**Kick-off: magnetic glass dry-erase board**

Office fitters and home-office buyers want a black glass writing board that takes white and neon markers, wipes clean without staining, and holds papers with magnets. We plan 20,000 a year, each with a marker tray and two magnets.

What it must do:

- Fit the trade's 3 x 2 ft format: a face of 914 x 610 mm, within 2 mm.
- Hang landscape or portrait, with the tray on whichever edge is lowest.
- Leave at least 95% of the face open for writing with the tray on.
- Weigh no more than 10 kg complete.
- Stand 15 to 30 mm clear of the wall, and project no more than 85 mm from it, tray included.
- Go up on 12.5 mm plasterboard, away from the studs, by one person with ordinary tools. Wall holes may be 1.5 mm off their marks.
- Take a 50 N push from a hand anywhere on the face.
- Break safely, and never depend on a glued joint to keep the glass on the wall.
- Tray: at least 550 mm long and 35 mm deep inside. It carries 5 N of markers and eraser, wet or dry, and stays on when a hand presses 20 N on its front edge. It comes off without tools, with no more than 100 N.
- Magnets: each holds six A4 sheets (0.3 N) and lifts off with two fingers.

It lives indoors and is wiped daily with water or alcohol cleaner.

Factory cost, boxed, should stay under $45. Parts that nobody sees should be priced accordingly.

We make metal fittings. We cannot cut, drill or toughen glass, so any glass must arrive finished. The assembly bench has hand presses and rollers, and no skilled fitters.

## Design

## What the wall and the glass have to carry

The board comes to about 8.6 kg, or 84 N. With 5 N in the tray and 20 N pressed on its lip, the wall carries 109 N. Drilling errors can leave all of that on two fixings. The worst press is at the tray's end in portrait, 310 mm off centre between fixings 532 mm apart. One fixing then takes 89/2 + 20 × (0.5 + 310/532) = 66 N. Pulling the tray off by that end, with 50 N, makes it 89/2 + 50 × (0.5 + 310/532) = 99 N.

A 50 N push is worst at the middle of a long edge. I count only half the pane's width as a beam between fixings 836 mm apart. For 4 mm glass the stress is 50 × 836/4 ÷ (305 × 4²/6) = 13 MPa. Toughened glass has a bending strength of about 120 MPa.

## Holding glass without a frame

| Choice | Taken | Alternative | Why it loses |
|---|---|---|---|
| Holding the pane | four standoffs through holes | frame with a 10 mm lip | covers 5.4% of the face before the tray is on |
| | | cleats glued to the back | the glass hangs on a bond |
| Glass | 4 mm | 6 mm | adds 2.8 kg: 11.4 kg in all |
| | | 3 mm | dips 13 mm under the edge push, against 5 mm |
| Steel for the magnets | 0.5 mm sheet | 1 mm sheet | adds 2.2 kg: 10.8 kg in all |
| Tray | grips the panel's edge | magnets on the face | at 6 N pull and friction 0.5, some 10 magnets for 27.6 N |

The steel covers nearly the whole back, so magnets work almost anywhere on the face. It is bonded to the paint, but the standoffs also trap it, so it cannot drop if the bond ages. It stops 2.5 mm short of the glass's edges, which keeps sheared metal away from hands.

The mounts sit 39 mm from both edges, so the tray passes them in either orientation. The barrels' undersides are 26.5 mm up, and the tray's rear wall ends at 20 mm.

## Inside one standoff

A wall screw goes through the floor of a steel barrel into a plasterboard anchor. A cap with an M10 stud then screws into the same barrel from the front. The thread size follows from the screw: its 8 mm head must pass the thread's core, which is 8.5 mm on M10 and only 6.8 mm on M8.

The barrel's 21 mm length is a stack: 11.5 mm of stud, 4.4 mm of clearance, a 3.1 mm screw head and a 2 mm floor. With a 1.2 mm sleeve flange and a 1 mm wall washer, the wall gap is 23.2 mm.

Metal must not touch glass. The barrel's 12 mm spigot therefore carries an acetal sleeve with a 14 mm collar, which sits in the 17 mm glass hole. The installer rests the panel on the collars and steadies it with one hand while the other screws in a cap. A rubber cushion under each cap is squeezed by 0.15 mm and keeps the thread loaded.

Without a lock, anyone could unscrew a cap and drop the glass. An M4 grub screw in the barrel's side therefore presses on the stud. It faces the panel's nearest edge, 28 mm in, and the long 2 mm hex key that turns it comes in the box.

The collar leaves 1.5 mm all round in the glass, and the screw's 8 mm head has 0.25 mm in the barrel's 8.5 mm bore. Together they absorb a wall hole 1.75 mm off.

The glass's middle lies 25.7 mm from the wall. The barrel tips about the rim of its 30 mm washer, so the anchor sees 99 × 25.7/15 = 170 N. The trade asks a fourfold margin, 680 N, and from a self-drilling anchor in 12.5 mm board I expect little more than 200 N. The anchors are therefore metal toggles, whose legs fold out behind the board; they have yet to be tested to 680 N. They take M4 pan-head screws, whose 8 mm heads pass the barrel's bore.

A toggle's collar stands about 1 mm proud of the wall. Under the washer it would cut the 15 mm arm to 6.5 mm and raise the pull to 391 N. The washer's hole is therefore 16 mm wide and goes round the 13 mm collar, so that the rim still bears on the board. A collar thicker than the 1 mm washer would lift the rim off again, so the toggles must be bought with collars of 1 mm at most. Glue only keeps the washer with its barrel until the screw clamps both.

## A tray for any lower edge

The tray is one aluminium profile with a channel that pushes up onto the panel. Glass, channel and rubber tolerances can add up to 0.7 mm either way, too much for a plain squeeze fit. The rubber liner therefore has a sprung fin, which the panel bends aside by 1.7 mm. Even at the loose extreme 1 mm of bend remains.

I estimate the fin's force at 36 N. At a friction of 0.5 on both faces that holds 36 N, against 7.6 N of tray and contents. The fin points down into the channel, so it yields as the tray goes on and digs in as it comes off.

Pressing the lip tips the tray until a rib meets the steel 17 mm up. The couple is 20 × 49/17 = 58 N on each face, and at mid-length the tray then holds itself at any friction over about 0.25, even without the fin. At an end as little as half the grip may count, so it could need some 0.5, which wet rubber may not give. A heel behind the glass's edge limits tipping the other way.

Friction can't be trusted both to hold a wet tray and to free a clean one: a hand-released catch must carry it, with a softer fin. Where it hooks on in either orientation has to be worked out.

The shelf has 39 mm of flat floor. Its lip leans out and stops markers from rolling off.

Square corners on the sawn ends could cut a hand. The tops of the lip and of both walls are therefore rounded to 4 mm there, and brushing before anodising rounds every edge that the saw leaves.

## Magnets through 4 mm of glass

Each knob holds a 12.7 x 9.5 mm N52 disc, flush with its foot. A 0.5 mm pad, the glass, and 0.1 mm of paint and adhesive leave 4.6 mm to the steel, or 5.2 mm with six sheets. I expect over 5 N of pull there. Knob and paper weigh 0.48 N, so a friction of 0.1 is enough.

## Pieces and how they are made

| Piece | Material | Process | What it asks of the shape |
|---|---|---|---|
| Glass | toughened, black on the back | bought finished | holes drilled before toughening |
| Backing sheet | galvanised steel DX51D | pierced and blanked from coil | R5 corners, burr toward the adhesive |
| Cap, barrel, magnet knob | stainless 303 | turned from bar; barrel also drilled and tapped from the side | round forms, room for thread run-out |
| Wall washer | stainless 304 | stamped, tumbled | plain ring |
| Sleeve | acetal | injection moulded | even wall, draft on the collar |
| Cushion, pad | EPDM | die-cut from sheet | flat, stock thickness |
| Tray | aluminium 6063-T6 | extruded, sawn, milled, brushed, anodised | one section, 1.2 mm walls |
| Tray liner | EPDM | extruded, cut to length | one section |

The cost aim decides the backing sheet. Magnetic stainless would also work, but it costs more and nobody sees it. It also decides the tray: in folded sheet, the wall between shelf and channel needs a doubled-over fold or a second piece, and an extrusion has it from the start.

Wall screws (M4 x 40 mm), grub screws (M4 x 6 mm), toggle anchors, magnet discs and the hex key are catalogue parts.

## Order of assembly

At the bench:

1. Roll the steel onto the glass, with the holes in line.
2. Press the sleeves on the barrels, glue the washers behind them and start the grub screws in their sides; stretch the cushions over the studs.
3. Glue the liner into the tray, and the discs into the knobs; then stick on the pads.

At the wall:

1. Drill 8 mm holes and push in the toggles. Tighten a wall screw in each until its legs grip, and take the screw out again.
2. Screw on the barrels, with their grub screws toward the nearest edge.
3. Hang the panel on the collars, screw in the caps and tighten the grub screws.
4. Push on the tray and place the magnets.

## Check against the brief

| Target | Verdict |
|---|---|
| Face 914 x 610 mm | met, to be held by the glassworks |
| Landscape or portrait | met; in portrait the 620 mm tray overhangs 5 mm at each end |
| 95% open | met: 98.4%; caps and tray cover 9,100 mm² |
| 10 kg | met: 8.6 kg |
| Gap 15 to 30 mm, projection 85 mm | met: 23.2 mm and 77 mm |
| Plasterboard | missed until a test shows that a toggle holds 680 N, four times the 170 N on an anchor |
| One installer | to be tested |
| Holes 1.5 mm off | missed: 1.75 mm on drawn sizes leaves 0.25 mm for errors in the glass's own holes, and their diameter alone can take 0.5 mm; glass and steel need larger holes, and standoffs wide enough to cover them, sized with the glassworks |
| 50 N push | met: about 13 MPa in the glass |
| Safe breakage | to be tested on the supplied glass |
| No reliance on glue | met: the mounts hold glass and steel |
| Tray 550 mm long, 35 mm deep | met: 620 and 39 mm |
| Tray carries 5 N | to be tested once the catch is drawn; without it, wet, with aged rubber and every tolerance against it, I expect it could creep |
| 20 N on the lip | to be tested; it tips a few degrees onto the rib, and pressed at a wet end it could slip, so the catch must hold there too |
| Off with 100 N or less | missed with clean, grippy rubber: at a friction of 1 the fin's 36 N gives 72 N straight down, and its bite can take that past 100 N; pulling one end down takes about half |
| Magnet holds 0.3 N, lifts off with two fingers | to be tested |
| Water and alcohol | to be tested |
| White and neon markers, no stains | to be tested on the supplied glass, with ink left to dry |
| $45 | not costed; served by galvanised coil, one tray profile, four identical mounts and catalogue hardware; quotes for 20,000 a year must settle it before release |

Two more weak spots remain. Twisting a locked cap could turn its barrel and slacken the wall screw; a test must show that it doesn't. A hard lift at the tray's lip tips it by several degrees; the catch has to limit that as well.

## Not yet safe to hang

The model that follows has none of these yet: tray catch and softer fin, larger holes and wider standoffs. All hold up its release. So do two tests, above all, since the glass could fall: 680 N on a toggle, and a twist on a locked cap.

design.py (build123d, millimetres) builds the pieces and their assembly, and ends with product, the parts list, where each made piece names the folder of its shop programs. Its other words: bodies: what moves as one, the first standing still; joins: how the copies of a body hold; joints: a tree, each at 0 in the pose drawn; holds_by: the pair that keeps a setting, or hand, or load; loose: taken away before the rest moves; stops: copies that meet at the end of a range; order: each copy with the way it comes from, and how far; show: about six seconds of the product at work; stands: false if it is held, hung or bolted down; mounted: what a wall, door or bench holds; comes_out: pulls right out; carries: the load of its use; yearly: how many are made in a year; spec: the ratings, loads, sizes and flows of such a product.

FILE: design.py
"""Black magnetic glass dry-erase board on four standoffs, with a push-on tray and two magnets."""
from math import radians, tan

from build123d import *


# Panel
WIDTH, HEIGHT, GLASS_T = 914, 610, 4
CORNER_R, ARRIS = 2, 0.5
INSET = 39  # from each edge to the mounts
SPAN_X, SPAN_Z = WIDTH - 2 * INSET, HEIGHT - 2 * INSET
GLASS_HOLE = 17  # 1.5 of room round each collar takes up the error of the wall's holes
STEEL_T, STEEL_HOLE = 0.5, 18
STEEL_R = 5  # round corners and the die's rolled edge face fingers and liner; the burr lies in the adhesive
SETBACK = 2.5  # keeps the sheared steel inside the glass's edges, away from hands
STEEL_W, STEEL_H = WIDTH - 2 * SETBACK, HEIGHT - 2 * SETBACK
PANEL_T = GLASS_T + STEEL_T  # paint and adhesive, 0.1 in all, have no thickness here

# Standoffs
EDGE = 0.3  # chamfer on machined edges
CAP_D, CAP_H, CAP_EDGE = 27, 9, 0.6
THREAD, PITCH = 10, 1.5  # ISO metric M10
STUD_L, STUD_THREAD, STUD_TIP, STUD_ROOT = 18, 14, 1, 0.5
CUSHION_D, CUSHION_T = 26.5, 1
CUSHION_HOLE, SQUEEZE = 9.6, 0.15  # the cushion is stretched over the stud and stays with its cap
FLANGE_T, COLLAR_D, COLLAR_L, DRAFT = 1.2, 14, 4, 0.5
BARREL_D, BARREL_L, BARREL_FLOOR = 25, 21, 2
SPIGOT_D, SPIGOT_L, SPIGOT_ROOT = 12, FLANGE_T + COLLAR_L, 0.5  # carries the sleeve, on which the panel hangs before it is capped
SLEEVE_BORE, SLEEVE_LEAD = SPIGOT_D - 0.1, 0.5  # press fit
MOUTH_D, MOUTH_EDGE = 10.3, 0.2  # the spigot's plain bore guides the stud into the thread
TAP_DRILL, SCREW_HOLE = THREAD - PITCH, 5
FULL_THREAD = 12  # below the spigot
TAP_DEPTH = FULL_THREAD + 3 * PITCH  # with the tap's lead
LOCK_D, LOCK_L, LOCK_KEY = 4, 6, 2  # M4 grub screw in the barrel's side; it locks the cap's stud
LOCK_DEPTH, LOCK_GAP = 6, 0.05  # below the spigot; drawn a hair short of the stud
WASHER_D, WASHER_HOLE, WASHER_T = 30, 16, 1  # goes round the anchor's collar, so that its rim bears on the wall
SCREW_D, SCREW_PITCH, SCREW_L, SCREW_HEAD_D, SCREW_HEAD_H = 4, 0.7, 40, 8, 3.1  # M4 pan head
WALL_T = 12.5  # plasterboard
PLUG_D, PLUG_L, PLUG_COLLAR = 8, 25, 13  # metal toggle anchor, drawn with its legs folded out; only its collar stands on the wall
PLUG_BORE, PLUG_NUT = 5, 6
PLUG_SPREAD, PLUG_LEG_W, PLUG_LEG_T = 20, 3, 2

# Tray and liner: y = 0 is the writing face, z = 0 the panel's lower edge
TRAY_L, TRAY_WALL, BACK_H = 620, 1.2, 11
SHELF, LIP_TOP, LIP_LEAN, END_R = 44, 10, 22, 4
BEND_R, ROOT_R = 1, 0.4  # inside radii of the profile
REAR_H = 20  # the wall behind the panel
LINER_T, LINER_FRONT, LINER_SUNK = 1, 2, 0.5  # 70 Shore A
LINER_GLUE = 0.1  # glue line on each wall of the channel
RAMP, RAMP_SLOPE = 1, 25  # lead-in on both sides of the liner's mouth; it ends above the fin's tip, so that the fin holds the tray square
RIB_PLAY, RIB_H = 0.7, 1.5  # a rib behind the steel stops the tray when its lip is pressed down; paint and adhesive take 0.1 of the play
HEEL_PLAY, HEEL_H = 0.8, 2
FIN_GAP, FIN_T, FIN_L, FIN_SLOPE, FIN_Z = 3.5, 2, 10, 23, 7
FIN_GRIP = 1.6  # the fin is drawn free; the panel bends it aside by so much, 0.1 more with paint and adhesive, and it presses with about 36 N
LINER_BACK = PANEL_T + FIN_GAP + LINER_T
SLOT_FRONT, SLOT_BACK = -LINER_FRONT - LINER_GLUE, LINER_BACK + LINER_GLUE  # channel round the panel's edge

# Magnets
KNOB_D, KNOB_H, KNOB_RIM, STEM_D, NECK_R = 20, 12, 2, 15, 1.5
CORE_D, CORE_H = 12.7, 9.5  # 1/2 x 3/8 in disc, N52; pulls with over 5 N through the glass and six sheets
GLUE_GAP = 0.2
POCKET_D, POCKET_H = CORE_D + GLUE_GAP, CORE_H + GLUE_GAP
PAD_D, PAD_T = 14, 0.5
MAGNET_XS, MAGNET_Z = (324, 360), 541

DOWN = (Align.CENTER, Align.CENTER, Align.MAX)
UP = (Align.CENTER, Align.CENTER, Align.MIN)


def rims(part, diameter):
    """The circular edges of one diameter, from the back to the front."""
    return part.edges().filter_by(GeomType.CIRCLE).filter_by(lambda e: abs(2 * e.radius - diameter) < 0.01).sort_by(Axis.Z)


def make_glass():
    with BuildPart() as glass:
        with BuildSketch():
            RectangleRounded(WIDTH, HEIGHT, CORNER_R)
            with GridLocations(SPAN_X, SPAN_Z, 2, 2):
                Circle(GLASS_HOLE / 2, mode=Mode.SUBTRACT)
        extrude(amount=-GLASS_T)
        chamfer(glass.faces().filter_by(Plane.XY).edges(), ARRIS)
    return glass.part


def make_backing_sheet():
    with BuildPart() as sheet:
        with BuildSketch():
            RectangleRounded(STEEL_W, STEEL_H, STEEL_R)
            with GridLocations(SPAN_X, SPAN_Z, 2, 2):
                Circle(STEEL_HOLE / 2, mode=Mode.SUBTRACT)
        extrude(amount=STEEL_T)
    return sheet.part


def make_cap():
    with BuildPart() as cap:
        Cylinder(CAP_D / 2, CAP_H, align=UP)
        Cylinder(THREAD / 2, STUD_L, align=DOWN)
        chamfer(rims(cap, CAP_D)[0], EDGE)
        chamfer(rims(cap, CAP_D)[-1], CAP_EDGE)
        chamfer(rims(cap, THREAD)[0], STUD_TIP)
        fillet(rims(cap, THREAD)[-1], STUD_ROOT)
    return cap.part


def make_ring(outside, hole, thickness):
    with BuildPart() as ring:
        Cylinder(outside / 2, thickness, align=UP)
        Hole(hole / 2)
    return ring.part


def make_cushion():
    return make_ring(CUSHION_D, CUSHION_HOLE, CUSHION_T)


def make_wall_washer():
    return make_ring(WASHER_D, WASHER_HOLE, WASHER_T)


def make_sleeve():
    """The flange is the rear cushion; the collar keeps the barrel's spigot off the glass."""
    with BuildPart() as sleeve:
        with BuildSketch():
            Circle(COLLAR_D / 2)
        extrude(amount=COLLAR_L, taper=DRAFT)
        Cylinder(BARREL_D / 2, FLANGE_T, align=DOWN)
        Hole(SLEEVE_BORE / 2)
        chamfer(rims(sleeve, SLEEVE_BORE)[0], SLEEVE_LEAD)
        fillet(rims(sleeve, COLLAR_D), ROOT_R)
    return sleeve.part


def make_barrel():
    with BuildPart() as barrel:
        Cylinder(BARREL_D / 2, BARREL_L, align=DOWN)
        Cylinder(SPIGOT_D / 2, SPIGOT_L, align=UP)
        chamfer(rims(barrel, BARREL_D) + rims(barrel, SPIGOT_D)[-1:], EDGE)
        fillet(rims(barrel, SPIGOT_D)[0], SPIGOT_ROOT)
        with Locations((0, 0, SPIGOT_L)):
            CounterSinkHole(MOUTH_D / 2, MOUTH_D / 2 + MOUTH_EDGE, SPIGOT_L, 90)
        Cylinder(THREAD / 2, TAP_DEPTH, align=DOWN, mode=Mode.SUBTRACT)
        CounterBoreHole(SCREW_HOLE / 2, TAP_DRILL / 2, BARREL_L - BARREL_FLOOR)
        with Locations(Location((0, 0, -LOCK_DEPTH), (90, 0, 0))):  # for the grub screw
            Cylinder(LOCK_D / 2, BARREL_D, align=UP, mode=Mode.SUBTRACT)
    return barrel.part


def make_wall_screw():
    with BuildPart() as screw:
        Cylinder(SCREW_HEAD_D / 2, SCREW_HEAD_H, align=UP)
        Cylinder(SCREW_D / 2, SCREW_L, align=DOWN)
        fillet(rims(screw, SCREW_HEAD_D)[-1], SCREW_HEAD_H / 2)
        chamfer(rims(screw, SCREW_D)[0], EDGE)
        with Locations((0, 0, SCREW_HEAD_H)):
            for turn in (0, 90):  # cross recess
                Box(SCREW_D, SCREW_D / 4, SCREW_HEAD_H / 2, (0, 0, turn), DOWN, Mode.SUBTRACT)
    return screw.part


def make_grub_screw():
    with BuildPart() as grub:
        Cylinder(LOCK_D / 2, LOCK_L, align=UP)
        chamfer(grub.edges().filter_by(GeomType.CIRCLE), EDGE)
        with BuildSketch(Plane.XY.offset(LOCK_L)):
            RegularPolygon(LOCK_KEY / 2, 6, major_radius=False)
        extrude(amount=-LOCK_L / 3, mode=Mode.SUBTRACT)
    return grub.part


def make_wall_plug():
    """Its legs hold behind the plasterboard, and the screw turns in the nut at its end."""
    with BuildPart() as plug:
        Cylinder(PLUG_COLLAR / 2, WASHER_T, align=UP)
        Cylinder(PLUG_D / 2, PLUG_L, align=DOWN)
        with Locations((0, 0, -WALL_T)):
            for turn in (0, 90):  # folded legs
                Box(PLUG_SPREAD, PLUG_LEG_W, PLUG_LEG_T, (0, 0, turn), DOWN)
        Hole(SCREW_D / 2)
        with Locations((0, 0, WASHER_T)):
            Cylinder(PLUG_BORE / 2, WASHER_T + PLUG_L - PLUG_NUT, align=DOWN, mode=Mode.SUBTRACT)
    return plug.part


def tray_section():
    """One wall runs from the lip along the shelf and up behind the panel; the upright closes the channel."""
    half = TRAY_WALL / 2
    floor, top, tip = -LINER_T - half, BACK_H - half, LIP_TOP - half
    upright, rear = SLOT_FRONT - half, SLOT_BACK + half
    reach = SHELF + (tip - floor) * tan(radians(LIP_LEAN))
    with BuildSketch() as section:
        with BuildLine():
            FilletPolyline((-reach, tip), (-SHELF, floor), (rear, floor), (rear, REAR_H - half), radius=BEND_R + half)
            offset(amount=half)
        make_face()
        with Locations((upright, (floor + top) / 2)):
            SlotCenterToCenter(top - floor, TRAY_WALL, rotation=90)
        roots = section.vertices().filter_by(lambda v: abs(v.Y + LINER_T) < 0.01 and abs(v.X - upright) < TRAY_WALL)
        fillet(roots, ROOT_R)
    return section.face()


def make_tray():
    with BuildPart() as tray:
        with BuildSketch(Plane.YZ):
            add(tray_section())
        extrude(amount=TRAY_L / 2, both=True)
        for depth, top in ((SHELF, LIP_TOP), (-SLOT_FRONT, BACK_H), (-SLOT_BACK, REAR_H)):  # lip and walls have rounded corners
            with BuildSketch(Plane.XZ.offset(depth)):
                with Locations((0, top)):
                    Rectangle(TRAY_L, END_R, align=(Align.CENTER, Align.MAX))
                    RectangleRounded(TRAY_L, 3 * END_R, END_R, align=(Align.CENTER, Align.MAX), mode=Mode.SUBTRACT)
            extrude(amount=1.5 * END_R, both=True, mode=Mode.SUBTRACT)
    return tray.part


def liner_section():
    """A rubber channel whose fin presses the panel against the front wall; rib and heel stand clear, as stops against tipping."""
    wall, rib, heel = LINER_BACK - LINER_T, PANEL_T + RIB_PLAY, GLASS_T + HEEL_PLAY
    front_top, rear_top = BACK_H - LINER_SUNK, REAR_H - LINER_SUNK
    rise = RAMP / tan(radians(RAMP_SLOPE))
    under_rib = rear_top - rise - RIB_H
    with BuildSketch() as section:
        Polygon((-LINER_FRONT, -LINER_T), (LINER_BACK, -LINER_T), (LINER_BACK, rear_top),
                (rib + RAMP, rear_top), (rib, rear_top - rise), (rib, under_rib), (wall, under_rib),
                (wall, HEEL_H), (heel, HEEL_H), (heel, 0), (0, 0),
                (0, front_top - rise), (-RAMP, front_top), (-LINER_FRONT, front_top), align=None)
        with Locations(Location((PANEL_T - FIN_GRIP + FIN_T / 2, FIN_Z), 90 - FIN_SLOPE) * Pos(FIN_L / 2, 0)):
            SlotCenterToCenter(FIN_L, FIN_T)
        fillet(section.vertices().group_by(Axis.Y)[0], BEND_R)
        fillet(section.vertices().filter_by(lambda v: v.X > GLASS_T and v.Y > LINER_T and abs(v.Y - FIN_Z) > FIN_T), ROOT_R)
    return section.face()


def make_tray_liner():
    with BuildPart() as liner:
        with BuildSketch(Plane.YZ):
            add(liner_section())
        extrude(amount=TRAY_L / 2, both=True)
    return liner.part


def make_knob():
    with BuildPart() as knob:
        Cylinder(STEM_D / 2, KNOB_H, align=UP)
        with Locations((0, 0, KNOB_H)):
            Cylinder(KNOB_D / 2, KNOB_RIM, align=DOWN)
        fillet(rims(knob, STEM_D)[-1], NECK_R)
        chamfer(rims(knob, KNOB_D) + rims(knob, STEM_D)[:1], EDGE)
        Cylinder(POCKET_D / 2, POCKET_H, align=UP, mode=Mode.SUBTRACT)
    return knob.part


def make_core():
    with BuildPart() as core:
        Cylinder(CORE_D / 2, CORE_H, align=UP)
        chamfer(core.edges().filter_by(GeomType.CIRCLE), 0.2)
    return core.part


def make_pad():
    with BuildPart() as pad:
        Cylinder(PAD_D / 2, PAD_T, align=UP)
    return pad.part


BOARD = Location((0, 0, LINER_T + TRAY_WALL), (0, 0, -90))  # middle of the lower edge; the face looks toward -x


def facing(across, depth, height):
    """A place on the board, with the piece's axis toward the room."""
    return BOARD * Location((across, depth, height), (90, 0, 0))


def barrel_at(across, height):
    """A barrel's place, turned so that its grub screw faces the nearest edge, above or below."""
    return facing(across, BARREL_Y, height) * Location((0, 0, 0), (0, 0, 180 if height > HEIGHT / 2 else 0))


MOUNTS = [(x * SPAN_X / 2, (HEIGHT + z * SPAN_Z) / 2) for z in (1, -1) for x in (-1, 1)]
BARREL_Y = PANEL_T + FLANGE_T
WALL_Y = BARREL_Y + BARREL_L + WASHER_T

if __name__ == "__main__":
    cap, cushion, sleeve, barrel = make_cap(), make_cushion(), make_sleeve(), make_barrel()
    washer, screw, plug, grub = make_wall_washer(), make_wall_screw(), make_wall_plug(), make_grub_screw()
    lock = Location((0, -THREAD / 2 - LOCK_GAP, -LOCK_DEPTH), (90, 0, 0))  # the grub screw's place in its barrel
    knob, core, pad = make_knob(), make_core(), make_pad()
    assembly = Compound(children=[
        facing(0, 0, HEIGHT / 2) * make_glass(),  # Glass-1
        facing(0, PANEL_T, HEIGHT / 2) * make_backing_sheet(),  # Backing sheet-1
        *[facing(x, SQUEEZE - CUSHION_T, z) * cap for x, z in MOUNTS],  # Cap
        *[facing(x, 0, z) * cushion for x, z in MOUNTS],  # Cushion
        *[facing(x, PANEL_T, z) * sleeve for x, z in MOUNTS],  # Sleeve
        *[barrel_at(x, z) * barrel for x, z in MOUNTS],  # Barrel
        *[barrel_at(x, z) * lock * grub for x, z in MOUNTS],  # Grub screw
        *[facing(x, WALL_Y, z) * washer for x, z in MOUNTS],  # Wall washer
        *[facing(x, BARREL_Y + BARREL_L - BARREL_FLOOR, z) * screw for x, z in MOUNTS],  # Wall screw
        *[facing(x, WALL_Y, z) * plug for x, z in MOUNTS],  # Wall plug
        BOARD * make_tray(),  # Tray-1
        BOARD * make_tray_liner(),  # Tray liner-1
        *[facing(x, -PAD_T, MAGNET_Z) * knob for x in MAGNET_XS],  # Magnet knob
        *[facing(x, -PAD_T, MAGNET_Z) * core for x in MAGNET_XS],  # Magnet core
        *[facing(x, 0, MAGNET_Z) * pad for x in MAGNET_XS],  # Magnet pad
    ])


def four(name):
    return [f"{name}-{n}" for n in (1, 2, 3, 4)]


FRONT, BACK = [-1, 0, 0], [1, 0, 0]
product = {
    "name": "Black glass dry-erase board",
    "yearly": 20000,
    "pieces": {
        "Glass": {"bought": f"tempered glass {WIDTH} x {HEIGHT} x {GLASS_T}, drilled, edges polished, back painted black",
                  "material": "glass", "finish": "#2e2e30 paint", "grams": 5570},
        "Backing sheet": {"folder": "backing_sheet", "material": "galvanised steel DX51D", "finish": "zinc steel"},
        "Cap": {"folder": "cap", "material": "stainless steel 303", "finish": "stainless steel",
                "threads": [{"male": True, "d": THREAD, "pitch": PITCH, "from": [0, 0, -STUD_L], "to": [0, 0, STUD_THREAD - STUD_L]}]},
        "Cushion": {"folder": "cushion", "material": "rubber EPDM", "finish": "black rubber"},
        "Sleeve": {"folder": "sleeve", "material": "acetal (POM)", "finish": "black plastic"},
        "Barrel": {"folder": "barrel", "material": "stainless steel 303", "finish": "stainless steel",
                   "threads": [{"male": False, "d": THREAD, "pitch": PITCH, "from": [0, 0, 0], "to": [0, 0, -FULL_THREAD]},
                               {"male": False, "d": LOCK_D, "pitch": SCREW_PITCH,
                                "from": [0, -BARREL_D / 2, -LOCK_DEPTH], "to": [0, -THREAD / 2, -LOCK_DEPTH]}]},
        "Grub screw": {"bought": f"flat-point grub screw M{LOCK_D} x {LOCK_L}", "material": "stainless steel 304",
                       "finish": "stainless steel", "grams": 0.4,
                       "threads": [{"male": True, "d": LOCK_D, "pitch": SCREW_PITCH, "from": [0, 0, 0], "to": [0, 0, LOCK_L]}]},
        "Wall washer": {"folder": "wall_washer", "material": "stainless steel 304", "finish": "stainless steel"},
        "Wall screw": {"bought": f"pan-head screw M{SCREW_D} x {SCREW_L}", "material": "steel", "finish": "zinc steel", "grams": 4,
                       "threads": [{"male": True, "d": SCREW_D, "pitch": SCREW_PITCH,
                                    "from": [0, 0, -SCREW_L], "to": [0, 0, -2 * SCREW_PITCH]}]},
        "Wall plug": {"bought": f"metal toggle anchor M{SCREW_D} for {WALL_T} plasterboard", "material": "steel", "finish": "zinc steel", "grams": 7,
                      "threads": [{"male": False, "d": SCREW_D, "pitch": SCREW_PITCH,
                                   "from": [0, 0, PLUG_NUT - PLUG_L], "to": [0, 0, -PLUG_L]}]},
        "Tray": {"folder": "tray", "material": "aluminium 6063-T6", "finish": "aluminium"},
        "Tray liner": {"folder": "tray_liner", "material": "rubber EPDM", "finish": "black rubber"},
        "Magnet knob": {"folder": "knob", "material": "stainless steel 303", "finish": "stainless steel"},
        "Magnet core": {"bought": f"MAGNET {CORE_D}x{CORE_H}"},
        "Magnet pad": {"folder": "pad", "material": "rubber EPDM", "finish": "black rubber"},
    },
    "bodies": {
        "board": ["Glass-1"],
        "tray": ["Tray-1", "Tray liner-1"],
        **{f"magnet {n}": [f"Magnet knob-{n}", f"Magnet core-{n}", f"Magnet pad-{n}"] for n in (1, 2)},
    },
    "joins": [
        ["Backing sheet-1", "Glass-1", "glue"],
        ["Tray liner-1", "Tray-1", "glue"],
        *[[sleeve, barrel, "press"] for sleeve, barrel in zip(four("Sleeve"), four("Barrel"))],
        *[[washer, barrel, "glue"] for washer, barrel in zip(four("Wall washer"), four("Barrel"))],
        *[[cushion, cap, "press"] for cushion, cap in zip(four("Cushion"), four("Cap"))],
        *[[f"Magnet {a}-{n}", f"Magnet {b}-{n}", "glue"]
          for a, b in (("core", "knob"), ("pad", "knob"), ("pad", "core")) for n in (1, 2)],
    ],
    "joints": [
        # the tray pushes on anywhere along whichever edge is lowest; only its way on and off is a joint
        {"name": "tray", "type": "slide", "on": "board", "moves": "tray", "at": BOARD.position, "axis": [0, 0, -1],
         "range": [0, 50], "comes_out": True, "holds_by": ["Tray liner-1", "Backing sheet-1"]},
        # a magnet sticks anywhere on the face by its core's pull on the backing sheet; only lifting it off is a joint
        *[{"name": f"magnet {n}", "type": "slide", "on": "board", "moves": f"magnet {n}", "at": facing(x, 0, MAGNET_Z).position,
           "axis": FRONT, "range": [0, 80], "loose": True} for n, x in enumerate(MAGNET_XS, 1)],
    ],
    "stops": [{"joint": "tray", "at": 0, "between": ["Tray liner-1", "Glass-1"]}],
    "order": [  # the groups are built aside, the rest is done at the wall
        {"put": four("Wall plug")},
        *[step for n in (1, 2, 3, 4) for step in (
            {"group": f"standoff {n}", "steps": [
                {"put": [f"Barrel-{n}"]},
                {"put": [f"Grub screw-{n}"], "from": [0, 0, 1 if n < 3 else -1], "travel": 20},
                {"put": [f"Sleeve-{n}"], "from": FRONT, "travel": 20},
                {"put": [f"Wall screw-{n}"], "from": FRONT, "travel": 70},
                {"put": [f"Wall washer-{n}"], "from": BACK, "travel": 40}]},
            {"put": [f"@standoff {n}"], "from": FRONT, "travel": 40})],
        {"group": "panel", "steps": [{"put": ["Glass-1"]}, {"put": ["Backing sheet-1"], "from": BACK, "travel": 40}]},
        {"put": ["@panel"], "from": FRONT, "travel": 80},
        *[step for n in (1, 2, 3, 4) for step in (
            {"group": f"cap {n}", "steps": [{"put": [f"Cap-{n}"]}, {"put": [f"Cushion-{n}"], "from": BACK, "travel": 30}]},
            {"put": [f"@cap {n}"], "from": FRONT, "travel": 40})],
        {"group": "tray", "steps": [{"put": ["Tray-1"]}, {"put": ["Tray liner-1"], "from": [0, 0, 1], "travel": 30}]},
        {"put": ["@tray"], "from": [0, 0, -1], "travel": 50},
        *[step for n in (1, 2) for step in (
            {"group": f"magnet {n}", "steps": [
                {"put": [f"Magnet knob-{n}"]},
                {"put": [f"Magnet core-{n}"], "from": BACK, "travel": 20},
                {"put": [f"Magnet pad-{n}"], "from": BACK, "travel": 20}]},
            {"put": [f"@magnet {n}"], "from": FRONT, "travel": 40})],
    ],
    "show": [
        {"move": {"magnet 1": 80}, "seconds": 0.9},
        {"move": {"magnet 1": 0, "magnet 2": 80}, "seconds": 1.2},
        {"move": {"magnet 2": 0}, "seconds": 0.9},
        {"move": {"tray": 50}, "seconds": 1.5},
        {"move": {"tray": 0}, "seconds": 1.5},
    ],

    "carries": [{"on": ["Tray-1"], "newtons": 5}, {"on": ["Glass-1"], "newtons": 50, "way": BACK}],
    "stands": False,
    "mounted": four("Wall plug"),
    "spec": {"size": [None, WIDTH, HEIGHT + LINER_T + TRAY_WALL], "grams": 8600,
             "loads": [{"on": "Tray-1", "newtons": 20, "way": [0, 0, -1], "at": [-SHELF, 0, TRAY_WALL]}]},  # a finger at the lip
}
